**Who needs it**
- A rental firm lends self-driving carriers to warehouses for the busy season.
- Units change site every few weeks. Temporary staff load them carelessly and bump them into racking.

**Product**
- A low automated guided vehicle with a display mast. It leads or follows a picker through shelving aisles.

**What it must do**
- Carry 100 kg in one 600 x 400 mm tote, or as loose goods heaped at one end.
- Travel at 1.6 m/s, and turn on the spot in a 1,000 mm aisle.
- Work an 8 h shift on one charge.
- Let the picker read and touch the pick list from ahead or behind, with the display's middle 750 to 1,000 mm up.
- Keep driving on floors uneven by 8 mm, and stop under control on 3 % ramps.

**Limits**
- At most 900 mm long, 600 mm wide and 1,150 mm high over everything.
- Load surface no higher than 310 mm.
- At most 80 kg empty, for the van's tail lift.
- Dry, dusty halls.

**Must fit**
- The firm's 48 V docks: two flat contacts on the vehicle's rear, one above the other, 42 mm apart, their middle 111.5 mm above the floor.
- ISO 3691-4, including detection of a person lying on the floor.

**Service**
- One technician changes a drive motor in 45 minutes with hand tools.
- A dented cover is replaced without disturbing drives or electronics.
- A dead unit can be pushed away by hand.

**Volume and cost**
- 200 a year.
- Works cost below €9,000 each, with at most €40,000 of tooling in all.

**Maker**
- A mobile-robot builder with its own assembly hall and test floor. Regular suppliers cover castings, plastics, composites, machining, sheet and tube work, electronics, coating and catalogue drives.

## Design

## What the load asks of the wheels

I estimate 60 kg empty, so 160 kg laden, or 1,570 N. A 3 % ramp takes 47 N and rolling about 31 N. A controlled stop at 1 m/s² takes 160 N. All of this passes through the driven wheels' grip, so their share of the weight matters more than motor power.

## Layout between the shelves

| Choice | Taken | Rejected, and why |
|---|---|---|
| Drive position | Two wheels at mid-length, castors at the corners; turns in an 832 mm circle | Drive at the rear castors' line: the nose swings 657 mm out, a 1.31 m circle |
| Wheel support | Rocker joining drive wheel and front castor | Rigid: an 8 mm dip leaves a wheel hanging. Separate sprung arm: matching 283 N a wheel laden would take 566 of the empty machine's 589 N off the castors |
| Motor direction | Along the body, right-angle reducer | In line: motor 130, reducer about 75, wheel end 77.5 a side; with covers and bumper some 638 mm, over the 600 limit |
| Covers | Rolled aluminium sheet | Moulded shells: tools this large would take most of the tooling money. The same covers in 2 mm steel: over 4 kg heavier |

The mast stands at the nose. Behind its foot, 630 mm of flat top remains for the 600 mm tote.

Height adds up from below: floor pan at 32 mm, battery from 38 to 203, room for plugs and leads up to 246, a 25 mm rail and a 4 mm deck. That makes 275 mm.

## Keeping the drive wheels pressed down

Each rocker is 10 mm steel on a 15 mm pin, 150 mm ahead of the axle. The front castor swivels 128 mm ahead of the pin. A spring 221 mm behind the pin presses the tail down with 52 N (3.44 N/mm x 15 mm).

Balancing one side, with the castors trailing, gives:

- Empty: 166 N on the drive wheel, 56 % of that side.
- 100 kg near the middle: 283 N.
- 100 kg heaped 200 mm behind the axle: 205 N.

The last case governs. Stopping at 1 m/s² down 3 % needs (80 + 24) / 205 = 0.51 friction. I design for 0.6.

The rocker swings 2.7° each way on to rubber buffers. A steel stop just ahead of the neck's buffer takes over when a wheel climbs an obstacle.

## Drives

At 1.6 m/s a 160 mm wheel turns at 191 rpm, so a 15:1 reducer asks 2,865 rpm of a 3,000 rpm motor. Rated torque is 0.64 x 15 x 0.9 = 8.6 Nm, or 216 N from both wheels, against 78 N on the ramp. Peak torque is 25.7 Nm; the reducer takes 40.

The reducer's shaft carries torque only. Two 6005 bearings carry the wheel, whose middle lies 16 mm outside the outer one. If a wheel carries its whole side's 785 N and scrubs sideways at a friction of 0.6, that bearing sees (785 x 36 + 471 x 80) / 20 = 3.3 kN, about half its static rating.

## Frame, mast and head

Folded 4 mm pan, plates and 25 mm square tube are welded into one frame. Half the payload at a rail's end, 115 mm behind its post, gives 56,400 Nmm / 1,537 mm³ = 37 MPa.

The mast is 90 x 50 x 2.5 tube. A 150 N push at 900 mm height stresses it by only 8 MPa. The inside decides its size: eight leads, one with a slack fold 66 mm wide.

Two 8.4 inch screens face opposite ways. A milled neck carries them, and also a steel crown for the upper scanner and sensors. The plastic head halves carry no sensor or lead, so a cracked half is a simple swap.

## Stopping for people

The nose scanner looks out through a slot and is aimed 1.5° down, crossing about 150 mm height at the end of its 1.7 m field. A lying person is taken as 200 mm high. Response takes 0.24 m and the ramp 1.6² / 2 = 1.28 m.

Stop buttons and the bumper's switch strip cut torque and apply the brakes at once.

## Pieces

| Pieces | Material | Process |
|---|---|---|
| Pan, plates, bumper beam, lugs, ribs | S235 | Laser, fold or roll, weld |
| Rails, posts, cross members, mast | S235 tube | Saw, weld |
| Rockers | S235 | Laser, bore, weld |
| Battery box, strap, hatch, screen brackets | DC01 | Laser, fold |
| Skins, deck, tray, guards | 5052 | Laser; fold or roll where bent |
| Cover rims | 6063 | Extrude, bend |
| Housings, hubs | 6061 | Turn |
| Pivot blocks, neck | 6061 | Mill |
| Axles; pivot pins | C45; 42CrMo4 | Turn, broach |
| Pivot bushes; spring seats | Bronze; acetal | Turn |
| Head halves | PC-ABS | Injection mould |
| Treads; bumper | TPU; EPDM | Mould |
| Recesses, sensor and antenna holders | PA12 | Powder print |

Vertical cover walls with 80 mm corners need only a flat blank and rolling. Moulds are kept for the head, tread and bumper. Motors, reducers, bearings, castors, battery, drivers, computer, scanners and screens are bought. The computer is fanless and the wheel bearings sealed, against dust.

## Leads

Power runs mainly on the left and signals mainly on the right, outboard of the battery strap. Each motor has three leads with slack for the rocker's swing. The nose's sonars and bumper strip are plugged in on service loops.

## Building and mending

1. Weld and coat the frame; fit drives without motors, then springs, wheels and castors.
2. Add the module rail, battery and pre-wired tray.
3. Slide the shell on from the rear and the nose from the front.
4. Fit the motors from below and close the hatch.
5. Add mast, neck, crown, screens and head halves; lay the deck.

To change a motor, the technician raises the vehicle, removes the hatch's four screws and the motor's four, draws the motor 32 mm forward off its reducer and lowers it on its slack leads.

## Check against the brief

- **Payload and tote:** the tote fits. A heap at the rear is carried; one at the nose is missed, as 100 kg centred over 190 mm ahead of the axle lifts the rear castors and the body nods on to its buffers. Ballast in the tail must be sized for this heap and against tipping by a push on the mast from any side; it uses up mass and grip, and makes a step harder for the rear castors. Strength under 100 kg, dropped goods and knocks against racking is to be tested; the pan is at an estimated 70 to 80 MPa.
- **Speed:** met by drive rating, 2,865 of 3,000 rpm at 1.6 m/s.
- **Turning:** met as drawn, 832 mm in a 1,000 mm aisle. A rear bumper 90 mm deep would make it some 990 mm, so it must stay well under that.
- **8 h shift:** to be tested with a new pack, missed with an aged one. An estimated 120 W x 8 h = 960 Wh, exactly the new pack's 48 V x 20 Ah. There is no reserve. A larger pack is needed, over 25 Ah if ageing leaves 80 %, which adds mass. A case a quarter taller would put the deck at 316 mm, so it takes denser cells in the present case; suppliers must show that they fit.
- **Display:** height met, middles at 893 and 861 mm, within 750 to 1,000, one facing each way. Touching the rear one from directly behind means reaching some 640 mm over the load, plus the rear bumper's depth; to be tested.
- **Uneven floor:** met for dips and humps, 9.4 mm against 8 with the castors at their worst headings. A sharp 8 mm step is missed from standstill: with a central load each rear castor carries 250 N and needs 196 N to climb it, and each drive wheel grips with 0.6 x 283 = 170 N. It must then back off and take the edge at 0.3 m/s, which brings 7 J against the 4 J that lifting both rear castors takes; to be tested. With the heap at the rear each carries some 440 N and lifting takes all 7 J, before any ballast: the speed for that edge, with the drive wheels' pull counted in, must be worked out before release. Larger castors that fit would not climb it either, once the tail carries ballast. In reverse, 0.15 m/s brings only 1.8 J of those 4 J, and the drive wheels' pull must supply the rest; to be tested. If it fails, the vehicle must turn and take the step nose first.
- **3 % ramp:** to be tested; needs 0.51 friction, or 0.57 with 20 kg of ballast in the tail.
- **Size:** met as drawn, 778 x 528 x 1,034 mm over buttons, bumper and scanner, against 900 x 600 x 1,150; the rear bumper adds to the length.
- **Load surface:** met, 275 mm against 310.
- **Mass:** 60 kg estimated as drawn; ballast, rear bumper and larger pack must share the 20 kg left. To be weighed.
- **Dust:** to be tested.
- **Dock:** met as drawn, 42 and 111.5 mm; whether the firm's docks reach the contacts past the rear bumper must be checked.
- **ISO 3691-4:** to be tested ahead; missed in reverse, where no safety device finds a person on the floor. The drivers' safe speed outputs still allow 0.3 m/s in reverse and must be set to 0.15 m/s: that stop takes some 30 mm with a rear load (23 to respond, 7 to slide), where 0.3 m/s would take 74, too much for a bumper that must still turn in the aisle. The tail still needs that switch-strip bumper, which must give further than the stop takes. Its depth must be worked out, clear of the dock.
- **Motor change:** access provided; time to be tested.
- **Covers:** met. Deck and fixings come off and cover sensors unplug; drives and electronics stay.
- **Pushing a dead unit:** a key switch and a separate cell release the brakes; the force to push it through the reducers is to be tested.
- **Cost and tooling:** not costed; prices at 200 a year must be added up against €9,000 each and €40,000 of tooling. Rolled skins, catalogue drives and few moulds serve them.

Trade-offs I accept, except tipping and blind reversing, which need the changes above:

- Weight on the drive wheels is missing from the castors. About 50 N forward at 900 mm height lifts the empty machine's rear castors; it nods on to its buffers and tips near 150 N. Sideways it tips near 115 N, which all 20 kg left under the mass limit would raise only to about 150 N; whether that is enough is to be tested.
- The brakes can hold 244 N a wheel, so the wheels slide in an emergency stop. At 0.6 friction that takes 0.60 m with a central load and 0.83 m with a rear one.
- The bumper stands only 14 mm proud, so it cannot absorb that distance. The scanner must act first.
- Reversing is blind to the scanner and must be held to 0.15 m/s, so a metre takes 7 s.

The model that follows still lacks the ballast, the rear bumper, the larger pack and the lower reverse speed. I won't release it until all four are put right; trials can start on the present pack.

design.py (build123d, millimetres) builds the pieces and their assembly, and ends with product, the parts list, where each made piece names the folder of its shop programs. Its other words: bodies: what moves as one, the first standing still; joins: how the copies of a body hold; joints: a tree, each at 0 in the pose drawn; stops: copies that meet at the end of a range; couples: gears, screws, belts and cables; rolls: how it runs on the floor; springs: their two ends; cables: drawn only; order: each copy with the way it comes from, and how far; show: about six seconds of the product at work; along: threaded on before the wire is fixed; carries: the load of its use; yearly: how many are made in a year; spec: the ratings, loads, sizes and flows of such a product; drives: what moves each axis; tools: tool points with their payload; unit: two parts of one bought reducer or screw. Part 1 of 4:

FILE: design.py
"""Warehouse picking AGV with a display mast. The origin is on the floor between the drive wheels; the nose points to +y."""

from collections import namedtuple
from functools import cache
from itertools import accumulate
from math import acos, asin, cos, degrees, radians, sin, tan

from build123d import *


# Body
WIDTH, LENGTH = 500, 740
DECK_Z, SKIRT_Z = 275, 50
CORNER_R, NOSE_CHAMFER = 80, 95
SEAM_Y, SEAM = 195, 1
SKIN = 2
FIT = 2  # the allowance between the welded covers and the welded frame: all round, and up and down at the screws
SKIN_SPACER_D, SIDE_WASHER, RIM_WASHER = 16, (12, 1), (15, 1.2)  # spacers bridge it at the screws, whose washers are captive
RIM_W = 17
RIM_R, RIM_WALL, RIM_LIP = 8, 3, 7
DECK_T, DECK_GAP = 4, 1
SIDE, END = WIDTH / 2, LENGTH / 2
SLOT_Z, SLOT_Y = (188, 215), 226
RECESS_Y, RECESS_Z, RECESS_RAKE, RECESS_DEPTH = (-130, 186), (180, 246), 30, 8
BUMPER_Z, BUMPER_H, BUMPER_OUT, BUMPER_R, BUMPER_WALL = 62, 36, 14, 7, 2.5
BUMPER_FOOT = 6  # the width that is bonded, above and below
STRIP_H, STRIP_T, STRIP_LEAD_X = 14, 4, 116  # the bumper's switch strip
STRIP_PLUG, STRIP_PLUG_Z, STRIP_WAY = (10, 20, 18), 168, 10  # its socket inside the nose, and the way for its tail
TAB, TAB_Y, TAB_SLOT, TAB_SCREW_X = (31, 30, 3), (-260, 175, 212), (11, 5 + 2 * FIT), 224  # hold the rims to the frame, and alone set the covers' height
LIFT_HOLE_X = 120  # two M6 screws in the deck lift it out

# Rear face
PANEL_W, PANEL_H, PANEL_T, PANEL_R, PANEL_Z = 120, 90, 8, 8, 111.5
FIELD_W, FIELD_H, FIELD_R, FIELD_DEPTH = 98, 76, 6, 1
CONTACT_W, CONTACT_H, CONTACT_T, CONTACT_R, CONTACT_PITCH, CONTACT_SEAT = 85, 26, 5, 4, 42, 3.5
STUD_X, SLEEVE_D = 33, 9
PANEL_SCREW = (54, 38)
BUTTON_X, STOP_Z, RESET_Z, POWER_Z = 120, 222, 182, 143
OVAL_X, OVAL_Z, OVAL_W, OVAL_H = 128, 115, 41, 22
CAMERA_Z, EYE_X = 241, 17.5
REAR_SCREW_X, SKIRT_SCREW_Z = 76, 61
SIDE_SCREW_Y = 150
RELEASE_Y, RELEASE_Z = -250, 215  # the brake release's key switch on the left flank
LAMP_AT, LAMP_D, LAMP_Z = (200, -330), 26, 44

# Nose
SONAR_X, SONAR_Z, SONAR_PITCH, SONAR_D = 82, 133, 24, 16
NOSE_SCREW_X, NOSE_SCREW_Z = 52, 91
NOSE_SIDE_SCREW_Y = 215
NOSE_STOP_X, NOSE_STOP_Z = 14, 242  # from the middle of the right chamfer
STATUS_W, STATUS_H, STATUS_Z, STATUS_ANGLE = 5, 13, 240, 20  # the lamp's window, so many degrees round the corner
STATUS_BACK = 16
HOLDER_W, HOLDER_H, HOLDER_T, EAR_X, EAR_T = 58, 26, 10, 25, 2
SENSOR_BACK = 22  # from the skin to a sensor's plug

# Mast and head; heights in the head count from the underside of its chin
MAST_W, MAST_D, MAST_WALL, MAST_R, MAST_Y, MAST_TOP = 90, 50, 2.5, 5, 312, 763
FOOT_W, FOOT_Y, FOOT_T = 136, (-44, 40), 6
FOOT_SCREWS = [(x, y) for x in (-58, 58) for y in (-32, 21)]
HEAD_Z, HEAD_W, HEAD_H, HEAD_WALL, HEAD_EDGE = 778, 200, 178, 3, 2
CHIN_CUT, CHIN_OUT, CHIN_GROOVE = (30, 15), 4, (5, 1)
HUMP_W, HUMP_H, HUMP_RAMP = 80, 3, 6  # under the turret
FACE_Y, FACE_Z, TILT = 62, 44, 15
FRONT_CHIN_Z, BROW_Y, BROW_Z = 21, 48, 146
SETBACK = 12  # the front screen lies back under the brow, so that the chin stays behind the bumper's whole stroke
BROW_SENSOR_Z, BROW_SONAR_X = 162, 67
HEAD_SEAM, DRAFT = 0.3, 0.5  # the halves meet over the mast's axis
SLOPE = tan(radians(DRAFT))
SCREEN_W, SCREEN_H, SCREEN_Z = 180, 112, 115
SCREEN_DROP = 33
BEZEL, SCREEN_T, SCREEN_GAP, VESA = 5, 12, 2, 75  # VESA 75 mount
GASKET_T = 3  # foam, squeezed into the gap by the bracket, which gives at about 9 N/mm
BRACKET_W, BRACKET_T, BRACKET_FOOT, BRACKET_SCREW = 96, 2, 4, (20, 13)
BRACKET_Z, FRONT_BRACKET_Z = (29, 29, 156), (21, 31, 124)  # first bend, second bend and top
NECK_W, NECK_TOP, NECK_WINDOW, CAP_T = 100, 25, (60, 32), 6
NECK_FLANGE_W, NECK_FLANGE_TOP, NECK_FLANGE_R, NECK_WINDOW_R, NECK_EDGE = 134, 11, 3, 7, 1
NECK_SCREW, CHIN_SCREW_X, CHIN_SCREW_Y, CROWN_SCREW = (37, 12), 57, (-19, 19), (64, 8)
CROWN_W, CROWN_Y, CROWN_T = 191, (-13, 24), 3
FINGERS, FINGER_DROP = [(19, 48), (86, CROWN_W / 2)], 6  # bent down from the crown, between and beside the brow's sensors
LEG_W, LEG_FOOT_W, LEG_FOOT_Z = 26, 48, (12, 26, 50)  # the foot's underside, its shoulders and the end of their slope
LEG_SCREW_Y, LEG_DOWEL_Y, LEG_SCREW_Z = 5.5, 19, 18
LEG_DOWEL_IN, LEG_DOWEL_L = 7, 16  # a dowel stands out, to be drawn with pliers
LEG_FRONT, LEG_REAR = [(13, 100), (4, 134), (4, 142), (8, 152)], [(-8, 166), (-13, 148)]  # the legs' edges pass between the screens
STEM_D, STEM_H, STEM_FLANGE = 17, 17, (50, 3)
STEM_BORE, STEM_SPIGOT, STEM_PCD, M8_PLUG = 12, (15, 5), 38, (10, 8)  # the scanner's M8 plug passes the bore
TURRET_D, TURRET_FOOT_D, TURRET_H, TURRET_BAND, TURRET_STEP = 88, 80, 64, 29, (83, 87)

# Frame
PLATE = 4
FLOOR_Z, PAN_Y, PAN_SIDE_Z = 32, (-193, 211), 76
FRAME_INSET = SKIN + FIT
FRAME_SIDE = SIDE - FRAME_INSET
FLOOR_TOP = FLOOR_Z + PLATE
CASTER_H, CASTER_T = 105, 6
PLATE_TOP = CASTER_H + CASTER_T
PLATE_Y, PLATE_INSET, FRONT_UNDER = 185, SKIN + PLATE, PLATE_TOP - PLATE
LUG_L, LUG_TOP = 28, DECK_Z - RIM_R - RIM_LIP
WHEEL_WAY, TIE_T, TIE_H, TIE_SCREW_Y = 84, 6, 34, (98, 128)  # a wheel comes out sideways, from under its guard, once the shell and its tie are off
MOTOR_WAY_X, MOTOR_WAY_Y = 87, (44, 215)  # through floor, front wall and front plate: a motor is drawn forward off its reducer, and lowered
HATCH_W, HATCH_T, HATCH_LAP, HATCH_SCREW_X, HATCH_SCREW_Y = 220, 2, 8, 100, (80, 185)
AIR_HOLE, AIR_HOLE_Z = (150, 30), 72  # between the casters
TIE_Z, TIE_L = PAN_SIDE_Z - TIE_H / 2, 2 * (TIE_SCREW_Y[1] + 12)
TUBE, TUBE_WALL, TUBE_R = 25, 2.5, 3
RIVET_NUT, CLINCH = (6, 10), (5.4, 7.9, 2)  # M4: hole and length; hole, body and height
FRAME_TOP = DECK_Z - DECK_T
FRAME_UNDER = FRAME_TOP - TUBE
RAIL_X, RAIL_Y, POST_Y = 197.5, (-320, 270), 205
CROSS_Y = (RAIL_Y[0] + TUBE / 2, -30, POST_Y)
DECK_SCREW_Y = (-280, -105, 70, 245)
PAD_W, PAD_T, PAD_END, LOOM_HOLE = 180, 8, END - RIM_W - FIT, 42
RIB_X, RIB_T, RIB_L, RIB_TOE = 80, 6, 144, 6
RIB_HORN, RIM_CLEAR = 9, FIT + 0.5  # the ribs end in horns under the nose's rim, which bear only when someone leans on it
CHARGE_PLATE_W, CHARGE_PLATE_Z, CHARGE_WINDOW = 180, (52, 166), (92, 68)
SHELF_Y, SHELF_TOP, SHELF_SCREW_Z = POST_Y + TUBE / 2, 244, 232
SCANNER_Y, SCANNER_Z, SCANNER_W, SCANNER_H, SCANNER_SCREW = 324, 127, 80, 95, 22
# The scan plane leaves the slot 194 above the floor, and is aimed down on the levelling screws: it is set to 150 +- 10 on a target at the field's end,
# and stays under 190 there over the whole travel of the suspension (ISO 3691-4: a lying person is 200 high).
SCANNER_DIP, LEVEL_WASHER = 1.5, (10.5, 3)
LEVEL_SCREWS = [(-49, 340), (49, 340), (0, 273)]
GUARD_W, GUARD_T, GUARD_Y, GUARD_Z, GUARD_FOOT, GUARD_SCREW_X = 57, 1.5, 90, (120, 174), 20, 14

# Casters
CASTER_X, CASTER_Y, CASTER_D, CASTER_W, TRAIL = 170, 260, 75, 25, 25
CASTER_PLATE, CASTER_BOLTS = 72, 56
FRONT_CASTER_X, FRONT_CASTER_Y = 140, 278  # on the rockers, as far forward as they can swivel inside the nose
CASTERS = [(CASTER_X, -CASTER_Y, 0), (-CASTER_X, -CASTER_Y, 90), (FRONT_CASTER_X, FRONT_CASTER_Y, 0), (-FRONT_CASTER_X, FRONT_CASTER_Y, 0)]

# Drive. Lengths along the axle count outward from the reducer's face.
WHEEL_D, WHEEL_W, TRACK, TREAD = 160, 45, 410, 8
AXLE_Z, DRIVE_X = WHEEL_D / 2, 150
WHEEL_IN = (TRACK - WHEEL_W) / 2 - DRIVE_X
WHEEL_OUT = WHEEL_IN + WHEEL_W
RATIO, MOTOR_NM, MOTOR_PEAK_NM, EFFICIENCY, TOP_SPEED = 15, 0.64, 1.9, 0.9, 1600
FLANGE, PILOT_D, FLANGE_PCD, SHAFT_D, SHAFT_L, KEY = 60, 50, 70, 14, 35, 5  # IEC 60 mm servo flange; DIN 6885 key
MOTOR_AXIS, MOTOR_Y, STATOR_L, BRAKE_L, ENCODER_L = -95, 50, 74, 34, 22
MOTOR_X = DRIVE_X + MOTOR_AXIS
MOTOR_PLUG_Y, MOTOR_PLUG_Z = (60, 91, 119), 37  # power, brake and encoder plugs
# Each rocker is a bogie: the drive wheel behind its pivot and a front caster ahead of it share the load by their levers.
# A spring under a bracket of the frame presses its tail down over the whole travel, so that the drive wheels carry over half of the empty robot.
# The pivot lies far enough forward to keep the rear casters down in the hardest stop that the brakes give, with the payload against the mast.
ROCKER_T, ROCKER_R, ROCKER_END_R = 10, 43, 15
ROCKER_X = DRIVE_X + ROCKER_T / 2
PIVOT_Y, PIVOT_Z = 150, 58
WHEEL_TRAVEL = 10  # up and down from the plane that the four casters stand on
SWING = round(degrees(asin(2 * WHEEL_TRAVEL / (FRONT_CASTER_Y + PIVOT_Y))), 1)
BUFFER_D, BUFFER_H, BUFFER_Y = 25, 20, (-71, 188)  # rubber stops on the floor, under the rocker's tail and under its neck
TAIL_STOP, NECK_UNDER = (round(FLOOR_TOP + BUFFER_H + (abs(y - PIVOT_Y) + BUFFER_D / 2) * tan(radians(SWING)), 1) for y in BUFFER_Y)
TAIL_Y, TAIL_TOP, NECK_Y, ARM_Y = -86, 88, (170, PAN_Y[1] + 2), (232, 308)
SPRING_D, SPRING_WIRE, SPRING_COILS, SPRING_FREE, SPRING_FITTED = 32, 2.5, 4.5, 55, 40  # on the tail, over its buffer: 3.4 N/mm, 52 N as fitted
SEAT_FLANGE, SEAT_SPIGOT, SEAT_L = (34, 4), 26, 13
SPRING_Z = TAIL_TOP + SEAT_FLANGE[1]
ABUTMENT_Z = SPRING_Z + SPRING_FITTED + SEAT_FLANGE[1]  # the underside of the spring bracket's arm
ABUTMENT_W, ABUTMENT_NOSE, ABUTMENT_LEG, ABUTMENT_HEEL, ABUTMENT_STUDS = 20, 14, 25, 70, (42, 60)  # its width; its ends, leg and studs from the spring's axis
ABUTMENT_TURN = 18  # degrees outward, so that its foot passes between the battery's strap and the wheel's guard
ROCKER_BACK = [(ARM_Y[1], 119), (216, 135), (184, 92), (PIVOT_Y, 86)]  # its upper edge, from the front
ARM_WAY, PAD_PLAY = 20, 5  # where rocker and caster pad pass the pan's wall and the front plate
OVERSWING = 0.7  # degrees into its buffer, the neck lands on the pan's front wall, which keeps a wheel on an obstacle clear of its guard
ARM_WAY_Z = round(NECK_UNDER - (PAN_Y[1] - PIVOT_Y) * tan(radians(SWING + OVERSWING)), 1)
BEARING_BORE, BEARING_D, BEARING_W, BEARING_RACE, SPACER_W = 25, 47, 12, 32, 8  # 6005-2RS
BEARING_SEAT = BEARING_BORE + 0.01  # k5; the outer rings slide into H7, between the lip and the circlip
HOUSING_D, HOUSING_FLANGE, HOUSING_Z, HOUSING_LIP = 58, (82, 6), (4, 57), 41
BEARING_Z = (13, 13 + BEARING_W + SPACER_W)
BEARING_END = BEARING_Z[1] + BEARING_W
SEAL_D, SEAL_W, SEAL_Z = 30, 7, 49
BORE_CLIP, SHAFT_CLIP = (49.5, 1.75), (23.9, 1.2)  # groove and thickness of DIN 472 47 and DIN 471 25
AXLE_START, AXLE_FLANGE_D, AXLE_FLANGE_Z, AXLE_PILOT, WHEEL_PCD = 7, 56, (59, 67), (28, 6), 42
HUB_D, HUB_RIM, HUB_WEB, HUB_HOLES = WHEEL_D - 2 * TREAD, 6, 8, (22, 94)
PIN_D, PIN_COLLAR, PIN_THREAD_L = 15, (24, 4), 19
BUSH_D, BUSH_L, BUSH_FLANGE = 20, 18, (26, 2)
BLOCK_W, BLOCK_L, BLOCK_TOP, BLOCK_SCREW = 44, 60, 18, (20, 15)
END_PLAY = 0.2  # at each end of the pivot
BLOCK_Z = ROCKER_T + PIN_COLLAR[1] + END_PLAY + BUSH_FLANGE[1]
BLOCK_X = DRIVE_X + BLOCK_Z + BLOCK_L / 2
CLIP_Z, CLIP_GROOVE = BLOCK_Z + BLOCK_L + BUSH_FLANGE[1] + END_PLAY, (12, 1.35)  # DIN 6799 12
RUNNING, SLIDING, PRESS = 0.08, 0.03, 0.07  # play and interference on the diameter; a pressed bush closes by about 0.04

# Battery and electrics
BATTERY, BATTERY_Y, BOX_T, BOX_H, BOX_PLAY = (260, 136, 165), -114, 2, 56, 1
BATTERY_Z = FLOOR_TOP + BOX_T
STRAP_W, STRAP_Y, STRAP_X, STRAP_SCREW_X, STRAP_TOE, STRAP_PAD = 40, -125, 136, 146, 153, 3
BATTERY_PLUGS, BATTERY_PLUG_Y, POWER_PLUG = {"plus": -110, "minus": -85, "data": 0, "switch": 95}, -165, (16, 28)  # on its lid, in reach once the deck is off
TRAY_W, TRAY_Y, TRAY_Z, TRAY_T, TRAY_LIP = 350, (-14, 186), 145, 3, 20
TRAY_TOP = TRAY_Z + TRAY_T
TRAY_POSTS, POST_D = [(x, y) for x in (-95, 95) for y in (50, 155)], 12
DRIVER, DRIVER_AT, DRIVER_SCREWS = (60, 84, 32), (135, 44), [(-25, -48), (25, 48)]
DRIVER_PLUGS = {"power": (-15, -30), "logic": (15, -30), "safety": (15, -14), "bus": (0, 2)}
COMPUTER, COMPUTER_Y = (140, 100, 48), 105
COMPUTER_SCREWS = [(x, y) for x in (-77, 77) for y in (-40, 40)]
COMPUTER_FRONT = {"head scanner": (-27, 34), "rear screen": (-9, 34), "front screen": (9, 34), "head camera": (27, 34), "speaker": (-24, 12), "scanner": (0, 12), "radio": (40, 12)}
COMPUTER_SIDE = {"power": (-1, -20), "board": (1, -20), "camera": (1, 10)}
PLUG_L, SIDE_PLUG_Z = 6, 22
BOARD, BOARD_R, BOARD_Y, BOARD_LIFT = (160, 58, 1.6), 2, 19, 8
BOARD_SCREWS = [(x, y) for x in (-75, 0, 75) for y in (-12, 12)]
BOARD_ROW = 23
BOARD_PLUGS = {
    "left range": (-64, -1), "left lamp": (-48, -1), "dock": (-32, -1), "supply": (-16, -1), "battery": (2, -1), "right lamp": (18, -1), "right range": (34, -1), "safety": (58, -1),
    "left driver": (-64, 1), "inertial unit": (-46, 1), "left sonar": (-28, 1), "head sonars": (-10, 1), "right sonar": (16, 1), "computer": (38, 1), "right driver": (62, 1),
}
DIN_Y, DIN_L, DIN_H, DIN_SCREW_X = -250, 364, 7.5, 100  # EN 60715 TS35 rail
MODULE_DEPTH, MODULE_SHOULDER, MODULE_H, MODULE_GAP, CLAMP_W = 86, 42, 62, 0.5, 8
MODULES = {  # width, ways
    "Breaker": (36, 2), "Fuse block": (54, 6), "Contactor": (45, 5), "Charge diode": (27, 3), "Charge relay": (27, 3),
    "Converter 12 V": (35, 3), "Converter 24 V": (35, 3), "Brake buffer": (27, 3), "Safety relay": (54, 6),
}
MODULE_SPAN = sum(w + MODULE_GAP for w, _ in MODULES.values())
MODULE_X = {name: end - (w + MODULE_GAP + MODULE_SPAN) / 2 for (name, (w, _)), end in zip(MODULES.items(), accumulate(w + MODULE_GAP for w, _ in MODULES.values()))}
TERMINAL_ROWS = {"A": -37.5, "B": -27.5, "C": 27.5, "D": 37.5}
SIDE_SADDLE, WIDE_SADDLE = (32, 62), (84, 22)  # width and drop
SIDE_SADDLE_X, MAST_SADDLE_AT, NOSE_SADDLE_AT = 168, (6, POST_Y + 4), (119, 280)
SPEAKER_Y, SPEAKER_SCREW_X = 242, 34
RADIO_AT, RADIO, INERTIAL_AT, INERTIAL, UNIT_FOOT = (71, 263), (50, 70, 22), (-71, 250), (36, 44, 18), 5
ANTENNA, ANTENNA_Y, ANTENNA_Z, ANTENNA_OUT = (16, 60, 1), -3, 90, 37  # held off the crown's steel legs

# Fasteners
CLEARANCE = {3: 3.4, 4: 4.5, 5: 5.5, 6: 6.6, 8: 9}
PITCH = {3: 0.5, 4: 0.7, 5: 0.8, 6: 1, 8: 1.25, 12: 1.75}
SINK = {3: 6.72, 4: 8.96, 5: 11.2}  # ISO 10642 heads

X, Y, Z = Vector(1, 0, 0), Vector(0, 1, 0), Vector(0, 0, 1)
SIDES = (1, -1)
ON_BASE = (Align.CENTER, Align.CENTER, Align.MIN)
CUT = Mode.SUBTRACT
Drill = namedtuple("Drill", "at along d depth kind sink", defaults=("plain", 0))


# ---------------------------------------------------------------- features

def seat(at, out):
    """A place on a face whose normal is out."""
    out = Vector(out).normalized()
    return Location(Plane(origin=at, x_dir=X if abs(out.Z) > 0.999 else Z.cross(out), z_dir=out))


def circle_of(count, pcd, start=0):
    return [(pcd / 2 * cos(a), pcd / 2 * sin(a)) for a in (radians(start + k * 360 / count) for k in range(count))]


def block(xs, ys, zs, mode=Mode.ADD):
    with Locations((sum(xs) / 2, sum(ys) / 2, sum(zs) / 2)):
        Box(*(abs(b - a) for a, b in (xs, ys, zs)), mode=mode)


def both(half):
    return -half, half


def peg(d, zs, places=((0, 0),), plane=Plane.XY, mode=Mode.ADD):
    with Locations(*[plane.location * Pos(x, y, min(zs)) for x, y in places]):
        Cylinder(d / 2, abs(zs[1] - zs[0]), align=ON_BASE, mode=mode)


def slab(w, h, r, zs, places=((0, 0),), plane=Plane.XY, mode=Mode.ADD):
    """A rectangle with round corners, extruded; r of half its height makes a slot."""
    with BuildSketch(plane.offset(zs[0])) as outline:
        with Locations(*places):
            SlotOverall(w, h) if r == h / 2 else RectangleRounded(w, h, r)
    extrude(outline.sketch, zs[1] - zs[0], dir=plane.z_dir, mode=mode)


def turned(*profile, plane=Plane.XY, mode=Mode.ADD):
    """A revolve of the closed profile [(diameter, z), ...] about the plane's normal."""
    with BuildSketch(Plane(plane.origin, plane.x_dir, -plane.y_dir)) as section:
        Polygon(*[(d / 2, z) for d, z in profile], align=None)
    revolve(section.sketch, Axis(plane.origin, plane.z_dir), mode=mode)


def ring_profile(outer, inner, z0, z1, edge=0.3):
    e = 2 * edge
    return [(inner + e, z0), (outer - e, z0), (outer, z0 + edge), (outer, z1 - edge), (outer - e, z1), (inner + e, z1), (inner, z1 - edge), (inner, z0 + edge)]


def holes(kind, d, depth, along, places, sink=0):
    return [Drill(Vector(p), Vector(along), d, depth, kind, sink) for p in places]


def drill(drills):
    """Plain, tapped, reamed and countersunk holes; a blind one ends in the drill's point."""
    for h in drills:
        mouth = [(h.sink, 0), (h.d, (h.sink - h.d) / 2)] if h.sink else [(h.d, 0)]
        tip = h.depth + 0.3 * h.d * ("blind" in h.kind)
        turned((0, 0), *mouth, (h.d, h.depth), (0, tip), plane=Plane(seat(h.at, h.along)), mode=CUT)


def bent_strip(points, t):
    """The section of a sheet folded along a middle line, with an inside radius of one thickness."""
    with BuildLine() as middle:
        FilletPolyline(*points, radius=1.5 * t)
    one_face = Wire(middle.line.edges()).offset_2d(t / 2, side=Side.LEFT, closed=False)
    both_faces = Wire(middle.line.edges()).offset_2d(t / 2, side=Side.RIGHT, closed=False)
    ends = [(a, min((both_faces @ 0, both_faces @ 1), key=lambda b: (b - a).length)) for a in (one_face @ 0, one_face @ 1)]
    return Face(Wire([*one_face.edges(), *both_faces.edges(), *(Edge.make_line(a, b) for a, b in ends)]))


def fold(plane, points, t, span):
    """A folded strip drawn on the plane, over the span along its normal."""
    extrude(plane.offset(span[0]) * bent_strip(points, t), span[1] - span[0], dir=plane.z_dir)


@cache
def plan(inset):
    """The body's outline from above, moved inward."""
    x, y, cut = SIDE - inset, END - inset, NOSE_CHAMFER - inset * (1 - tan(radians(22.5)))
    with BuildSketch() as outline:
        Polygon((-x, -y), (x, -y), (x, y - cut), (x - cut, y), (cut - x, y), (-x, y - cut), align=None)
        fillet(outline.vertices(), CORNER_R - inset)
    return outline.sketch


def band(outer, inner, ys):
    """What lies between two insets of the outline, and between two stations along the body."""
    with BuildSketch() as strip:
        add(plan(outer))
        if inner is not None:
            add(plan(inner), mode=CUT)
        with Locations((0, sum(ys) / 2)):
            Rectangle(2 * WIDTH, ys[1] - ys[0], mode=Mode.INTERSECT)
    return strip.sketch


def layer(sketch, zs, mode=Mode.ADD):
    extrude(Plane.XY.offset(zs[0]) * sketch, zs[1] - zs[0], dir=Z, mode=mode)


SHELL_SPAN, NOSE_SPAN = (-LENGTH, SEAM_Y - SEAM / 2), (SEAM_Y + SEAM / 2, LENGTH)
REAR_FACE = Plane(seat((0, -END, 0), -Y))
NOSE_FACE = Plane(seat((0, END, 0), Y))
CHAMFER_FACE = Plane(seat((SIDE - NOSE_CHAMFER / 2, END - NOSE_CHAMFER / 2, 0), X + Y))
STATUS_FACE = Plane(Pos(SIDE - NOSE_CHAMFER - CORNER_R * tan(radians(22.5)), END - CORNER_R) * Rot(0, 0, -STATUS_ANGLE) * seat((0, CORNER_R, STATUS_Z), Y))
LEFT_FACE = Plane(seat((-SIDE, RELEASE_Y, RELEASE_Z), -X))
THROUGH_SKIN = (-SKIN, 0)


# ---------------------------------------------------------------- shell, nose and deck

SHELL_SCREWS = [((s * REAR_SCREW_X, -END, SKIRT_SCREW_Z), -Y) for s in SIDES] + [((s * SIDE, y, SKIRT_SCREW_Z), s * X) for s in SIDES for y in both(SIDE_SCREW_Y)]
NOSE_SCREWS = [((s * NOSE_SCREW_X, END, NOSE_SCREW_Z), Y) for s in SIDES] + [((s * SIDE, NOSE_SIDE_SCREW_Y, NOSE_SCREW_Z), s * X) for s in SIDES]
SIDE_SCREWS = SHELL_SCREWS[2:] + NOSE_SCREWS[2:]
DECK_SCREWS = [(s * RAIL_X, y) for s in SIDES for y in DECK_SCREW_Y]


def recess_outline(inset):
    """The side recess in (y, z): raked at its rear end, with a wide lower corner."""
    (y0, y1), (z0, z1) = RECESS_Y, RECESS_Z
    with BuildSketch() as outline:
        Polygon((y0 + RECESS_RAKE, z0), (y1, z0), (y1, z1), (y0, z1), align=None)
        fillet(outline.vertices().group_by(Axis.Y)[0].sort_by(Axis.X)[0], 40)
        fillet([v for v in outline.vertices() if v.X > y1 - 1 or v.Y > z1 - 1], 10)
        if inset:
            offset(amount=-inset)
    return outline.sketch


def skin_holes(screws):
    """Upright slots at the ends, which place the skin crosswise; large holes along the sides, which spring on to their spacers."""
    width, length = CLEARANCE[4], CLEARANCE[4] + 2 * FIT
    for at, out in screws:
        upright = Plane(seat(at, out) * Rot(0, 0, 90))
        if out.X:
            peg(length, THROUGH_SKIN, plane=upright, mode=CUT)
        else:
            slab(length, width, width / 2, THROUGH_SKIN, plane=upright, mode=CUT)


def make_shell_skin():
    with BuildPart() as skin:
        layer(band(0, SKIN, SHELL_SPAN), (SKIRT_Z, DECK_Z - RIM_R))
        extrude(Plane.YZ * recess_outline(0), WIDTH, both=True, mode=CUT)
        slab(PANEL_W + 2, PANEL_H + 2 * FIT + 1, PANEL_R + 1, THROUGH_SKIN, [(0, PANEL_Z)], REAR_FACE, CUT)
        slab(OVAL_W, OVAL_H, OVAL_H / 2, THROUGH_SKIN, [(s * OVAL_X, OVAL_Z) for s in SIDES], REAR_FACE, CUT)
        peg(22.3, THROUGH_SKIN, [(BUTTON_X, STOP_Z), (BUTTON_X, RESET_Z)], REAR_FACE, CUT)  # IEC 60947 22 mm panel holes
        peg(22.3, THROUGH_SKIN, plane=LEFT_FACE, mode=CUT)
        peg(19.3, THROUGH_SKIN, [(BUTTON_X, POWER_Z)], REAR_FACE, CUT)
        for d, x in CAMERA_EYES:
            peg(d + 1, THROUGH_SKIN, [(x, CAMERA_Z)], REAR_FACE, CUT)
        skin_holes(SHELL_SCREWS)
    return skin.part


def make_nose_skin():
    with BuildPart() as skin:
        layer(band(0, SKIN, NOSE_SPAN), (BUMPER_Z - BUMPER_H / 2, DECK_Z - RIM_R))
        block(both(WIDTH), (SLOT_Y, LENGTH), (SLOT_Z[0], DECK_Z), CUT)
        peg(SONAR_D + 0.6, THROUGH_SKIN, [(s * SONAR_X + x, SONAR_Z) for s in SIDES for x in both(SONAR_PITCH / 2)], NOSE_FACE, CUT)
        peg(8, THROUGH_SKIN, [(-STRIP_LEAD_X, BUMPER_Z)], NOSE_FACE, CUT)  # the switch strip's lead, set in sealant
        skin_holes(NOSE_SCREWS)
    return skin.part


def make_nose_band():
    """Above the scanner's slot; butt-welded to the skin and ground flush."""
    with BuildPart() as strip:
        layer(band(0, SKIN, (SLOT_Y, LENGTH)), (SLOT_Z[1], DECK_Z - RIM_R))
        peg(22.3, THROUGH_SKIN, [(NOSE_STOP_X, NOSE_STOP_Z)], CHAMFER_FACE, CUT)  # IEC 60947 22 mm panel hole
        with Locations(STATUS_FACE):
            Box(STATUS_W, STATUS_H, 4 * SKIN, mode=CUT)
    return strip.part


@cache
def rim_section():
    """The rim's extrusion, outer face at x = RIM_W / 2, top at y = 0; its lip lies behind the skin, and its top is as thick as the deck."""
    x, lip_in = RIM_W / 2, RIM_W / 2 - SKIN - RIM_WALL
    with BuildSketch() as section:
        with BuildLine():
            Polyline((x - RIM_R, 0), (-x, 0), (-x, -DECK_T))
            FilletPolyline((-x, -DECK_T), (lip_in, -DECK_T), (lip_in, -RIM_R - RIM_LIP), radius=RIM_WALL)
            Polyline((lip_in, -RIM_R - RIM_LIP), (x - SKIN, -RIM_R - RIM_LIP), (x - SKIN, -RIM_R), (x, -RIM_R))
            CenterArc((x - RIM_R, -RIM_R), RIM_R, 0, 90)
        make_face()
    return section.sketch


def rim_corners(nose):
    """The rim's middle line, from its end on the right."""
    x, y, cut = SIDE - RIM_W / 2, END - RIM_W / 2, NOSE_CHAMFER - RIM_W / 2 * (1 - tan(radians(22.5)))
    right = [(x, NOSE_SPAN[0]), (x, y - cut), (x - cut, y)] if nose else [(x, SHELL_SPAN[1]), (x, -y)]
    return right + [(-a, b) for a, b in reversed(right)]


def rim(nose):
    corners = rim_corners(nose)
    with BuildPart() as bent:
        with BuildLine() as middle:
            FilletPolyline(*corners, radius=CORNER_R - RIM_W / 2)
        sweep(Plane((*corners[0], 0), X, -Y) * rim_section(), middle.line)
    return bent.part


def make_shell_rim():
    return rim(nose=False)


def make_nose_rim():
    return rim(nose=True)


TAB_REACH = SIDE - SKIN - RIM_WALL - TAB_SCREW_X


def make_rim_tab():
    """Welded to a rim's lip; its slot lets the gap to the deck be set. The screw is the origin."""
    w, d, t = TAB
    with BuildPart() as tab:
        with BuildSketch():
            with Locations((TAB_REACH - w / 2, 0)):
                Rectangle(w, d)
            fillet(vertices().group_by(Axis.X)[0], 4)
            SlotOverall(*TAB_SLOT, mode=CUT)
        extrude(amount=t)
    return tab.part


def side_recess(side):
    """A shallow pan behind the skin's window; x = 0 is the skin's inner face."""
    depth, wall = RECESS_DEPTH - SKIN, 2
    at = lambda x, inset: Plane.YZ.offset(x) * recess_outline(inset)
    with BuildPart() as pan:
        extrude(at(0, -7), wall, dir=-X)  # bonding flange
        loft([at(-wall, -wall), at(-depth - wall, depth - wall)], ruled=True)
        loft([at(0, 0), at(-depth, depth)], ruled=True, mode=CUT)
        if side < 0:
            mirror(about=Plane.YZ, mode=Mode.REPLACE)
    return pan.part


def make_right_recess():
    return side_recess(1)


def make_left_recess():
    return side_recess(-1)


DECK_HOLES = holes("plain", CLEARANCE[4], DECK_T, -Z, [(x, y, DECK_T) for x, y in DECK_SCREWS], SINK[4])
DECK_HOLES += holes("tap", 6, DECK_T, -Z, [(x, CROSS_Y[1], DECK_T) for x in both(LIFT_HOLE_X)])


def make_deck():
    with BuildPart() as deck:
        layer(plan(RIM_W + DECK_GAP), (0, DECK_T))
        slab(FOOT_W + 2 * DECK_GAP, 200, 4.5, (0, DECK_T), [(0, MAST_Y + FOOT_Y[0] - DECK_GAP + 100)], mode=CUT)
        drill(DECK_HOLES)
    return deck.part


def bumper_form(wall):
    """The bumper's outside, or with a wall the room in it, as a solid across the nose; z = 0 is its middle."""
    with BuildPart() as form:
        layer(band(wall - BUMPER_OUT, None, (NOSE_SPAN[0] + wall, LENGTH)), both(BUMPER_H / 2 - wall))
        fillet(form.edges().filter_by(Plane.XY) + form.edges().filter_by(Axis.Z).group_by(Axis.Y)[0], BUMPER_R - wall)
    return form.part


def bumper_room():
    """The hollow that holds the switch strip, with the rib that presses on it."""
    with BuildPart() as room:
        add(bumper_form(BUMPER_WALL))
        layer(plan(1), both(BUMPER_H), CUT)
        for s in SIDES:
            layer(plan(-BUMPER_WALL), sorted((s * (BUMPER_H / 2 - BUMPER_FOOT), s * BUMPER_H)), CUT)
        layer(band(-BUMPER_OUT, -STRIP_T - 1, NOSE_SPAN), both(BUMPER_WALL / 2), CUT)
    return room.part


def make_bumper():
    with BuildPart() as bumper:
        add(bumper_form(0))
        layer(plan(0), both(BUMPER_H), CUT)
        add(bumper_room(), mode=CUT)
    return bumper.part


def make_switch_strip():
    with BuildPart() as strip:
        layer(band(-STRIP_T, 0, (NOSE_SPAN[0] + 3 * BUMPER_WALL, LENGTH)), both(STRIP_H / 2))
    return strip.part


PANEL_SCREWS = [(s * PANEL_SCREW[0], t * PANEL_SCREW[1]) for s in SIDES for t in SIDES]
CONTACTS = [(0, s * CONTACT_PITCH / 2) for s in SIDES]
STUDS = [(s * STUD_X, y) for _, y in CONTACTS for s in SIDES]
LIVE_STUDS, PLAIN_STUDS, SLEEVE_HOLE = STUDS[::3], STUDS[1:3], SLEEVE_D + 0.2
PANEL_HOLES = holes("plain", CLEARANCE[3], PANEL_T, -Z, [(*p, PANEL_T) for p in PANEL_SCREWS], SINK[3])
PANEL_HOLES += [Drill(Vector(*p, CONTACT_SEAT), -Z, SLEEVE_HOLE if p in LIVE_STUDS else CLEARANCE[5], CONTACT_SEAT) for p in STUDS]
CONTACT_HOLES = holes("plain", CLEARANCE[5], CONTACT_T, -Z, [(s * STUD_X, 0, CONTACT_T) for s in SIDES], SINK[5])
PANEL_EDGE, CONTACT_EDGE, CONTACT_PLAY = 1, 0.8, 0.4


def make_charge_panel():
    with BuildPart() as panel:
        slab(PANEL_W, PANEL_H, PANEL_R, (0, PANEL_T))
        chamfer(panel.edges().group_by(Axis.Z)[-1], PANEL_EDGE)
        slab(FIELD_W, FIELD_H, FIELD_R, (PANEL_T - FIELD_DEPTH, PANEL_T), mode=CUT)
        slab(CONTACT_W + CONTACT_PLAY, CONTACT_H + CONTACT_PLAY, CONTACT_R, (CONTACT_SEAT, PANEL_T), CONTACTS, mode=CUT)
        drill(PANEL_HOLES)
    return panel.part


def make_charge_contact():
    with BuildPart() as contact:
        slab(CONTACT_W, CONTACT_H, CONTACT_R, (0, CONTACT_T))
        chamfer(contact.edges().group_by(Axis.Z)[-1], CONTACT_EDGE)
        drill(CONTACT_HOLES)
    return contact.part


def make_contact_sleeve():
    """Between contact and lug, so that the charging current's joint is not clamped through plastic."""
    return ring(SLEEVE_D, CLEARANCE[5], CONTACT_SEAT)


def make_oval_window():
    with BuildPart() as pane:
        slab(OVAL_W - 0.5, OVAL_H - 0.5, (OVAL_H - 0.5) / 2, (0, SKIN))
    return pane.part


EARS = [(s * EAR_X, 0) for s in SIDES]
CAMERA_EYES = [(5, -EYE_X), (10, 0), (3, EYE_X)]


def make_sensor_holder():
    """Bonded to the inside of a skin, which lies at z = 0."""
    with BuildPart() as holder:
        slab(HOLDER_W, HOLDER_H, 4, (-HOLDER_T, 0))
        slab(OVAL_W + 0.6, 17, 8.5, (-HOLDER_T, 0), mode=CUT)
        peg(2.3, (-HOLDER_T, 0), EARS, mode=CUT)
    return holder.part


# ---------------------------------------------------------------- mast and head

def make_mast_foot():
    with BuildPart() as foot:
        slab(FOOT_W, FOOT_Y[1] - FOOT_Y[0], 4, (0, FOOT_T), [(0, sum(FOOT_Y) / 2)])
        slab(MAST_W - 20, MAST_D - 6, 10, (0, FOOT_T), mode=CUT)  # cable way
        peg(CLEARANCE[8], (0, FOOT_T), FOOT_SCREWS, mode=CUT)
    return foot.part


MAST_L = MAST_TOP - CAP_T - FRAME_TOP - FOOT_T
NECK_SCREWS = [(x, y) for x in both(NECK_SCREW[0]) for y in both(NECK_SCREW[1])]
NECK_DOWELS = [(x, 0) for x in both(NECK_SCREW[0])]
CAP_HOLES = holes("tap", 5, CAP_T, -Z, [(*p, CAP_T) for p in NECK_SCREWS]) + holes("ream", 4, CAP_T, -Z, [(*p, CAP_T) for p in NECK_DOWELS])


def box_tube(w, h, wall, r, length, drills=()):
    with BuildPart() as tube:
        slab(w, h, r, (0, length))
        slab(w - 2 * wall, h - 2 * wall, r - wall, (0, length), mode=CUT)
        drill(drills)
    return tube.part


def make_mast():
    return box_tube(MAST_W, MAST_D, MAST_WALL, MAST_R, MAST_L)


def make_mast_cap():
    """Welded on the tube's end and ground flush; the neck stands on it, so nothing has to fit the tube's raw bore."""
    with BuildPart() as cap:
        slab(MAST_W, MAST_D, MAST_R, (0, CAP_T))
        slab(*NECK_WINDOW, NECK_WINDOW_R, (0, CAP_T), mode=CUT)
        drill(CAP_HOLES)
    return cap.part


NECK_Z = MAST_TOP - HEAD_Z
FINGER_Y = BROW_Y - SKIN - HOLDER_T - EAR_T  # the face that the brow's sensors lie on
NECK_SEAT, CROWN_Z = round(HEAD_WALL + MAST_D / 2 * SLOPE, 1), round(HEAD_H - HEAD_WALL - FINGER_Y * SLOPE, 1)
LEG_SCREWS, LEG_DOWELS = ([((s * NECK_W / 2, y, LEG_SCREW_Z), s * X) for s in SIDES for y in both(half)] for half in (LEG_SCREW_Y, LEG_DOWEL_Y))
CHIN_SCREWS = [(s * CHIN_SCREW_X, y) for y in CHIN_SCREW_Y for s in SIDES]
NECK_WALL = (MAST_D - NECK_WINDOW[1]) / 2
NECK_HOLES = [
    *holes("plain", CLEARANCE[5], NECK_TOP - NECK_Z, -Z, [(*p, NECK_TOP) for p in NECK_SCREWS]),
    *holes("blind ream", 4, 8, Z, [(*p, NECK_Z) for p in NECK_DOWELS]),
    *(Drill(Vector(at), -out, 5, 13, "blind tap") for at, out in LEG_SCREWS),
    *(Drill(Vector(at), -out, 4, LEG_DOWEL_IN + 1, "blind ream") for at, out in LEG_DOWELS),
    *(Drill(Vector(x, s * MAST_D / 2, BRACKET_SCREW[1]), -s * Y, 5, NECK_WALL, "tap") for s in SIDES for x in both(BRACKET_SCREW[0])),
    *holes("tap", 4, NECK_FLANGE_TOP - NECK_SEAT, Z, [(*p, NECK_SEAT) for p in CHIN_SCREWS]),
]


def make_head_neck():
    """Dowelled and screwed to the mast's cap; it carries both screen brackets, the crown's legs and both halves of the head."""
    with BuildPart() as neck:
        slab(MAST_W, MAST_D, MAST_R, (NECK_Z, NECK_SEAT))
        chamfer(neck.edges().group_by(Axis.Z)[0], NECK_EDGE)
        slab(NECK_FLANGE_W, MAST_D, NECK_FLANGE_R, (NECK_SEAT, NECK_FLANGE_TOP))
        slab(NECK_W, MAST_D, NECK_FLANGE_R, (NECK_FLANGE_TOP, NECK_TOP))
        slab(*NECK_WINDOW, NECK_WINDOW_R, (NECK_Z, NECK_TOP), mode=CUT)
        drill(NECK_HOLES)
    return neck.part


def face_y(z, depth=0):
    """How far a screen face stands from the mast's axis, or a plane so deep behind it."""
    return FACE_Y - (z - FACE_Z) * tan(radians(TILT)) - depth / cos(radians(TILT))


REAR_SCREEN = Plane((0, -face_y(SCREEN_Z), SCREEN_Z), X, (0, -cos(radians(TILT)), sin(radians(TILT)))).location
SET_BACK_SCREEN = Pos(0, SETBACK) * REAR_SCREEN * Pos(0, -SCREEN_DROP)
SCREENS = [REAR_SCREEN, Rot(0, 0, 180) * SET_BACK_SCREEN]
SCREEN_FRONT = HEAD_WALL + SCREEN_GAP
SCREEN_BACK = SCREEN_FRONT + SCREEN_T
VESA_HOLES = [(x, y) for x in both(VESA / 2) for y in both(VESA / 2)]
BROW_FACE = Plane(seat((0, BROW_Y, BROW_SENSOR_Z), Y))
CROWN_SCREWS = [(s * CROWN_SCREW[0], y) for y in both(CROWN_SCREW[1]) for s in SIDES]
CHIN_SCREW_Z, CROWN_SCREW_Z = CHIN_SCREW_Y[1] * SLOPE, HEAD_H - CROWN_SCREW[1] * SLOPE


def screen_bracket(screen, setback, heights):
    """Drawn on the rear side of the neck."""
    leg, knee, top = heights
    foot, depth = -(MAST_D + BRACKET_T) / 2, SCREEN_BACK + BRACKET_T / 2
    plate = (-SCREEN_BACK - BRACKET_T, -SCREEN_BACK)
    with BuildPart() as bracket:
        fold(Plane.YZ, [(foot, BRACKET_FOOT), (foot, leg), *((setback - face_y(z, depth), z) for z in (knee, top))], BRACKET_T, both(BRACKET_W / 2))
        peg(CLEARANCE[4], plate, VESA_HOLES, Plane(screen), CUT)
        slab(50, 56, 8, plate, plane=Plane(screen), mode=CUT)
        drill(holes("plain", CLEARANCE[5], BRACKET_T, -Y, [(s * BRACKET_SCREW[0], -MAST_D / 2, BRACKET_SCREW[1]) for s in SIDES]))
    return bracket.part


def make_screen_bracket():
    return screen_bracket(REAR_SCREEN, 0, BRACKET_Z)


def make_front_bracket():
    return screen_bracket(SET_BACK_SCREEN, SETBACK, FRONT_BRACKET_Z)

def make_screen_gasket():
    """Stuck on a screen's bezel, and drawn as thick as it is cut; z = 0 is the bezel."""
    with BuildPart() as gasket:
        slab(SCREEN_W + 2 * BEZEL, SCREEN_H + 2 * BEZEL, 4, (0, GASKET_T))
        slab(SCREEN_W + 2, SCREEN_H + 2, 2, (0, GASKET_T), mode=CUT)
    return gasket.part


@cache
def head_form(wall):
    """The head's outside, or with a wall the room in it. It tapers both ways from the seam."""
    cut_x, cut_z = CHIN_CUT
    sill, lintel = (face_y(z) - SETBACK for z in (FRONT_CHIN_Z, BROW_Z - 3))
    rear, front, half, top = FACE_Y + CHIN_OUT, sill + CHIN_OUT / 4, HEAD_W / 2, HEAD_H + HUMP_H + 1
    right = [(half - cut_x, 0), (half, cut_z), (half, HEAD_H), (HUMP_W / 2 + HUMP_RAMP, HEAD_H), (HUMP_W / 2, HEAD_H + HUMP_H)]
    with BuildPart() as form:
        with BuildSketch(Plane.XZ) as seam:
            Polygon(*right, *[(-x, z) for x, z in reversed(right)], align=None)
            if wall:
                offset(amount=-wall, kind=Kind.INTERSECTION)
        extrude(seam.sketch, half, both=True, taper=DRAFT)
        with BuildSketch(Plane.YZ) as flank:
            Polygon((cut_z - rear, 0), (front - 10, 0), (front, 10), (front, FRONT_CHIN_Z - 2), (sill, FRONT_CHIN_Z), (lintel, BROW_Z - 3), (BROW_Y, BROW_Z), (BROW_Y, top),
                    (-face_y(top), top), (-FACE_Y, FACE_Z), (-rear, FACE_Z - 3), (-rear, cut_z), align=None)
            if wall:
                offset(amount=-wall, kind=Kind.INTERSECTION)
        extrude(flank.sketch, HEAD_W, both=True, mode=Mode.INTERSECT)
        if not wall:
            crown = [e for e in form.edges() if e.center().Z > HEAD_H - 2 and abs(e.center().Y) > 1]
            flanks = [e for e in form.edges() if abs(e.center().X) > half - 2 and e.length > 100 and abs(e.center().Y) > 1]
            fillet(crown + flanks, HEAD_EDGE)
        low, high, depth = FACE_Z - wall / 2, FACE_Z + CHIN_GROOVE[0] + wall, CHIN_GROOVE[1] + wall
        with BuildSketch(Plane.YZ) as groove:
            Polygon((-rear, low), (-face_y(low, depth), low), (-face_y(high, depth), high), (-rear, high), align=None)
        extrude(groove.sketch, HEAD_W, both=True, mode=CUT)
    return form.part


@cache
def head_shell():
    with BuildPart() as shell:
        add(head_form(0))
        add(head_form(HEAD_WALL), mode=CUT)
        for screen in SCREENS:
            with BuildSketch(Plane(screen)) as window:
                RectangleRounded(SCREEN_W, SCREEN_H, 2)
            extrude(window.sketch, SCREEN_FRONT, dir=Y, both=True, mode=CUT)
        slab(MAST_W + 0.8, MAST_D + 0.8, MAST_R, (0, HEAD_WALL + 1), mode=CUT)
        peg(STEM_D + 1, (CROWN_Z - 1, HEAD_H + HUMP_H), mode=CUT)
    return shell.part


def head_holes(half):
    chin = holes("plain", CLEARANCE[4], HEAD_WALL + 0.5, Z, [(*p, 0) for p in CHIN_SCREWS[half]])
    return chin + holes("plain", CLEARANCE[3], HEAD_WALL + 0.5, -Z, [(*p, CROWN_SCREW_Z) for p in CROWN_SCREWS[half]], SINK[3])


HEAD_HOUSING_HOLES, HEAD_COVER_HOLES = head_holes(slice(2)), head_holes(slice(2, 4))
CROWN_HOLES = holes("tap", 3, CROWN_T, -Z, [(*p, CROWN_Z) for p in CROWN_SCREWS])
CROWN_HOLES += holes("tap", 3, CROWN_T, -Y, [(x + ear, FINGER_Y, BROW_SENSOR_Z) for x in (-BROW_SONAR_X, 0, BROW_SONAR_X) for ear, _ in EARS])
LEG_HOLES = holes("ream", 4, CROWN_T, -Z, [(x, LEG_SCREW_Z, CROWN_T) for x in both(LEG_DOWEL_Y)])
TURRET_SCREWS, TURRET_DOWEL = circle_of(3, STEM_PCD), [(-STEM_PCD / 2, 0)]


def head_housing_moulding():
    with BuildPart() as housing:
        add(head_shell())
        block(both(HEAD_W), (-HEAD_SEAM / 2, HEAD_W), both(2 * HEAD_H), CUT)
    return housing.part


def make_head_housing():
    with BuildPart() as housing:
        add(head_housing_moulding())
        drill(HEAD_HOUSING_HOLES)
    return housing.part


def head_cover_moulding():
    """It carries nothing: the brow's sensors only look through it."""
    with BuildPart() as cover:
        add(head_shell())
        block(both(HEAD_W), (-HEAD_W, HEAD_SEAM / 2), both(2 * HEAD_H), CUT)
        peg(SONAR_D + 1.4, (-HEAD_WALL, 0), [(s * BROW_SONAR_X + x, 0) for s in SIDES for x in both(SONAR_PITCH / 2)], BROW_FACE, CUT)
        for d, x in CAMERA_EYES:
            peg(d + 1.4, (-HEAD_WALL, 0), [(x, 0)], BROW_FACE, CUT)
    return cover.part


def make_head_cover():
    with BuildPart() as cover:
        add(head_cover_moulding())
        drill(HEAD_COVER_HOLES)
    return cover.part


def make_crown_plate():
    """Welded on its two legs. It carries the scanner's stem and the brow's sensors whether the covers are on or off, and holds their tops."""
    through, y, z = (CROWN_Z - CROWN_T, CROWN_Z), FINGER_Y - CROWN_T / 2, CROWN_Z - CROWN_T / 2
    with BuildPart() as plate:
        slab(CROWN_W, CROWN_Y[1] - CROWN_Y[0], 3, through, [(0, sum(CROWN_Y) / 2)])
        for span in (sorted((s * a, s * b)) for a, b in FINGERS for s in SIDES):
            fold(Plane.YZ, [(0, z), (y, z), (y, BROW_SENSOR_Z - FINGER_DROP)], CROWN_T, span)
        peg(STEM_SPIGOT[0] + 0.3, through, mode=CUT)
        peg(6, through, TURRET_SCREWS[:2], mode=CUT)  # for the driver
        drill(CROWN_HOLES)
    return plate.part


def make_crown_leg():
    """Screwed to an end of the neck, where two dowels fix the crown's pitch; x runs forward and y up."""
    (under, shoulder, shank), top = LEG_FOOT_Z, CROWN_Z - CROWN_T
    foot = [(LEG_FOOT_W / 2, under), (LEG_FOOT_W / 2, shoulder), (LEG_W / 2, shank)]
    with BuildPart() as leg:
        with BuildSketch():
            Polygon(*foot, *LEG_FRONT, (LEG_FRONT[-1][0], top), (LEG_REAR[0][0], top), *LEG_REAR, *[(-x, y) for x, y in reversed(foot)], align=None)
            fillet(vertices().group_by(Axis.Y)[0], 3)
        extrude(amount=CROWN_T)
        peg(CLEARANCE[5], (0, CROWN_T), [(x, LEG_SCREW_Z) for x in both(LEG_SCREW_Y)], mode=CUT)
        drill(LEG_HOLES)
    return leg.part


def make_antenna_holder():
    """Bonded to a crown leg, which lies at z = 0; the antenna is stuck on its other flange."""
    (w, h, _), wall = ANTENNA, 2
    with BuildPart() as holder:
        for z in (0, ANTENNA_OUT - wall):
            slab(w + 2, h, 3, (z, z + wall))
        block(both(wall / 2), both(h / 2), (wall, ANTENNA_OUT - wall))
    return holder.part


STEM_UNDER = STEM_H - STEM_FLANGE[1]
STEM_PROFILE = [(STEM_SPIGOT[0] - 1, -STEM_SPIGOT[1]), (STEM_SPIGOT[0], 0.5 - STEM_SPIGOT[1]), (STEM_SPIGOT[0], 0), (STEM_D, 0), (STEM_D, STEM_UNDER),
                (STEM_FLANGE[0] - 1, STEM_UNDER), (STEM_FLANGE[0], STEM_UNDER + 0.5), (STEM_FLANGE[0], STEM_H)]
STEM_HOLES = holes("plain", CLEARANCE[3], STEM_FLANGE[1], -Z, [(*p, STEM_H) for p in TURRET_SCREWS]) + holes("ream", 3, STEM_FLANGE[1], -Z, [(*p, STEM_H) for p in TURRET_DOWEL])


def make_sensor_stem():
    """Welded into the crown plate; its flange is drilled afterwards, so that the dowel gives the scanner its heading."""
    with BuildPart() as stem:
        turned(*STEM_PROFILE, (STEM_BORE, STEM_H), (STEM_BORE, -STEM_SPIGOT[1]))
        drill(STEM_HOLES)
    return stem.part


def make_head_scanner():
    with BuildPart() as scanner:
        turned((0, 0), (TURRET_FOOT_D, 0), (TURRET_STEP[0], TURRET_BAND - 1), (TURRET_STEP[1], TURRET_BAND), (TURRET_D, TURRET_H), (0, TURRET_H))
        fillet(scanner.edges().group_by(Axis.Z)[-1].filter_by(GeomType.CIRCLE), 5)
        peg(M8_PLUG[0], (-M8_PLUG[1], 0))  # eight-pin M8 socket
        peg(3, (0, 8), TURRET_SCREWS, mode=CUT)
        peg(3.05, (0, 4), TURRET_DOWEL, mode=CUT)
    return scanner.part


def make_screen_case():
    """z = 0 is the head's face."""
    with BuildPart() as case:
        slab(SCREEN_W + 2 * BEZEL, SCREEN_H + 2 * BEZEL, 4, (-SCREEN_BACK, -SCREEN_FRONT))
        slab(SCREEN_W + 5, SCREEN_H + 5, 2, (-SCREEN_FRONT - 1, -SCREEN_FRONT), mode=CUT)
        peg(4, (-SCREEN_BACK, 8 - SCREEN_BACK), VESA_HOLES, mode=CUT)
        slab(16, 9, 2, (-SCREEN_BACK - 4, -SCREEN_BACK))
    return case.part


def make_screen_glass():
    with BuildPart() as glass:
        slab(SCREEN_W + 2, SCREEN_H + 2, 1, (-SCREEN_FRONT - 1, -SCREEN_FRONT))
    return glass.part


# ---------------------------------------------------------------- frame

def plate_taps(d, top, places, t=CASTER_T):
    return holes("tap", d, t, -Z, [(x, y, top) for x, y in places])


def under_taps(d, underside, t, places):
    """Tapped from below, where nothing of the welded frame is in the spindle's way."""
    return holes("tap", d, t, Z, [(x, y, underside) for x, y in places])


def skin_taps(screws, t):
    return [Drill(Vector(at) - out * FRAME_INSET, -out, 4, t, "tap") for at, out in screws]


def shifted(places, x, y):
    return [(x + dx, y + dy) for dx, dy in places]


CASTER_HOLES = [(x, y) for x in both(CASTER_BOLTS / 2) for y in both(CASTER_BOLTS / 2)]
BLOCK_SCREWS = [(x, y) for x in both(BLOCK_SCREW[0]) for y in both(BLOCK_SCREW[1])]
BUFFERS = [(s * ROCKER_X, y) for s in SIDES for y in BUFFER_Y]
TAILS = BUFFERS[::2]
ABUTMENTS = [Pos(*at, FLOOR_TOP) * Rot(0, 0, s * ABUTMENT_TURN) for s, at in zip(SIDES, TAILS)]
ABUTMENT_FEET = [(0, -y) for y in ABUTMENT_STUDS]
GUARD_FEET = both(GUARD_Y + GUARD_FOOT - 8)
HATCH_SCREWS = [(s * HATCH_SCREW_X, y) for s in SIDES for y in HATCH_SCREW_Y]
GUARD_SCREWS = [(s * (TRACK / 2 + GUARD_SCREW_X), y) for s in SIDES for y in GUARD_FEET]  # outboard of the rails
BLOCK_DOWELS = [(0, y) for y in both(BLOCK_SCREW[1])]
STRAP_HOLES = [(s * STRAP_SCREW_X, y) for s in SIDES for y in both(STRAP_W / 4)]
STRAP_SCREWS = shifted(STRAP_HOLES, 0, STRAP_Y)
TIE_STATIONS = [s * y for s in SIDES for y in TIE_SCREW_Y]
TIE_SCREWS = [((s * FRAME_SIDE, y, TIE_Z), s * X) for s in SIDES for y in TIE_STATIONS]
PAN_HOLES = [
    *skin_taps(SHELL_SCREWS[2:], PLATE),
    *(Drill(Vector(at), -out, CLEARANCE[5], PLATE, "plain", SINK[5]) for at, out in TIE_SCREWS),
    *under_taps(4, FLOOR_Z, PLATE, STRAP_SCREWS + GUARD_SCREWS),
    *under_taps(5, FLOOR_Z, PLATE, HATCH_SCREWS),
    *holes("ream", 5, PLATE, Z, [(*p, FLOOR_Z) for s in SIDES for p in shifted(BLOCK_DOWELS, s * BLOCK_X, PIVOT_Y)]),
    *holes("plain", 5, PLATE, Z, [(place * Pos(*p, -PLATE)).position for place in ABUTMENTS for p in ABUTMENT_FEET]),  # for self-clinching M5 studs
]


def motor_way(zs):
    rear, front = MOTOR_WAY_Y
    slab(2 * MOTOR_WAY_X, front - rear, 3, zs, [(0, (rear + front) / 2)], mode=CUT)


def air_hole(ys):
    slab(*AIR_HOLE, AIR_HOLE[1] / 2, (-ys[1], -ys[0]), [(0, AIR_HOLE_Z)], Plane.XZ, CUT)


def make_floor_pan():
    x, z, relief = FRAME_SIDE - PLATE / 2, FLOOR_Z + PLATE / 2, 2.5 * PLATE
    rear, front = PAN_Y[0] + PLATE / 2, PAN_Y[1] - PLATE / 2
    with BuildPart() as pan:
        fold(Plane.YZ, [(rear, CASTER_H), (rear, z), (front, z), (front, FRONT_UNDER)], PLATE, both(x - relief))
        fold(Plane.XZ, [(-x, PAN_SIDE_Z), (-x, z), (x, z), (x, PAN_SIDE_Z)], PLATE, (PLATE - SEAM_Y, -rear - relief))  # the sides end behind the bumper beam
        with BuildSketch(Plane.XY.offset(FLOOR_Z)):  # ways for wheel and rocker, open to the side
            hub, wheel = DRIVE_X - 7, DRIVE_X + WHEEL_IN - 6
            Polygon((hub, -ROCKER_R - 9), (wheel, -ROCKER_R - 9), (wheel, -WHEEL_WAY), (WIDTH, -WHEEL_WAY), (WIDTH, WHEEL_WAY), (hub, WHEEL_WAY), align=None)
            fillet(vertices(), 6)
            mirror(about=Plane.YZ)
        extrude(amount=PAN_SIDE_Z - FLOOR_Z, mode=CUT)
        motor_way((FLOOR_Z, FRONT_UNDER))
        air_hole((PAN_Y[0], PAN_Y[0] + PLATE))
        slab(ARM_WAY, 2 * (PLATE_TOP - ARM_WAY_Z), 4, (-PAN_Y[1], PLATE - PAN_Y[1]), [(s * ROCKER_X, PLATE_TOP) for s in SIDES], Plane.XZ, CUT)
        floor = (FLOOR_Z, FLOOR_TOP)
        peg(CLEARANCE[6], floor, [p for s in SIDES for p in shifted(BLOCK_SCREWS, s * BLOCK_X, PIVOT_Y)], mode=CUT)
        peg(CLEARANCE[5], floor, TRAY_POSTS, mode=CUT)
        peg(CLEARANCE[6], floor, BUFFERS, mode=CUT)
        drill(PAN_HOLES)
    return pan.part
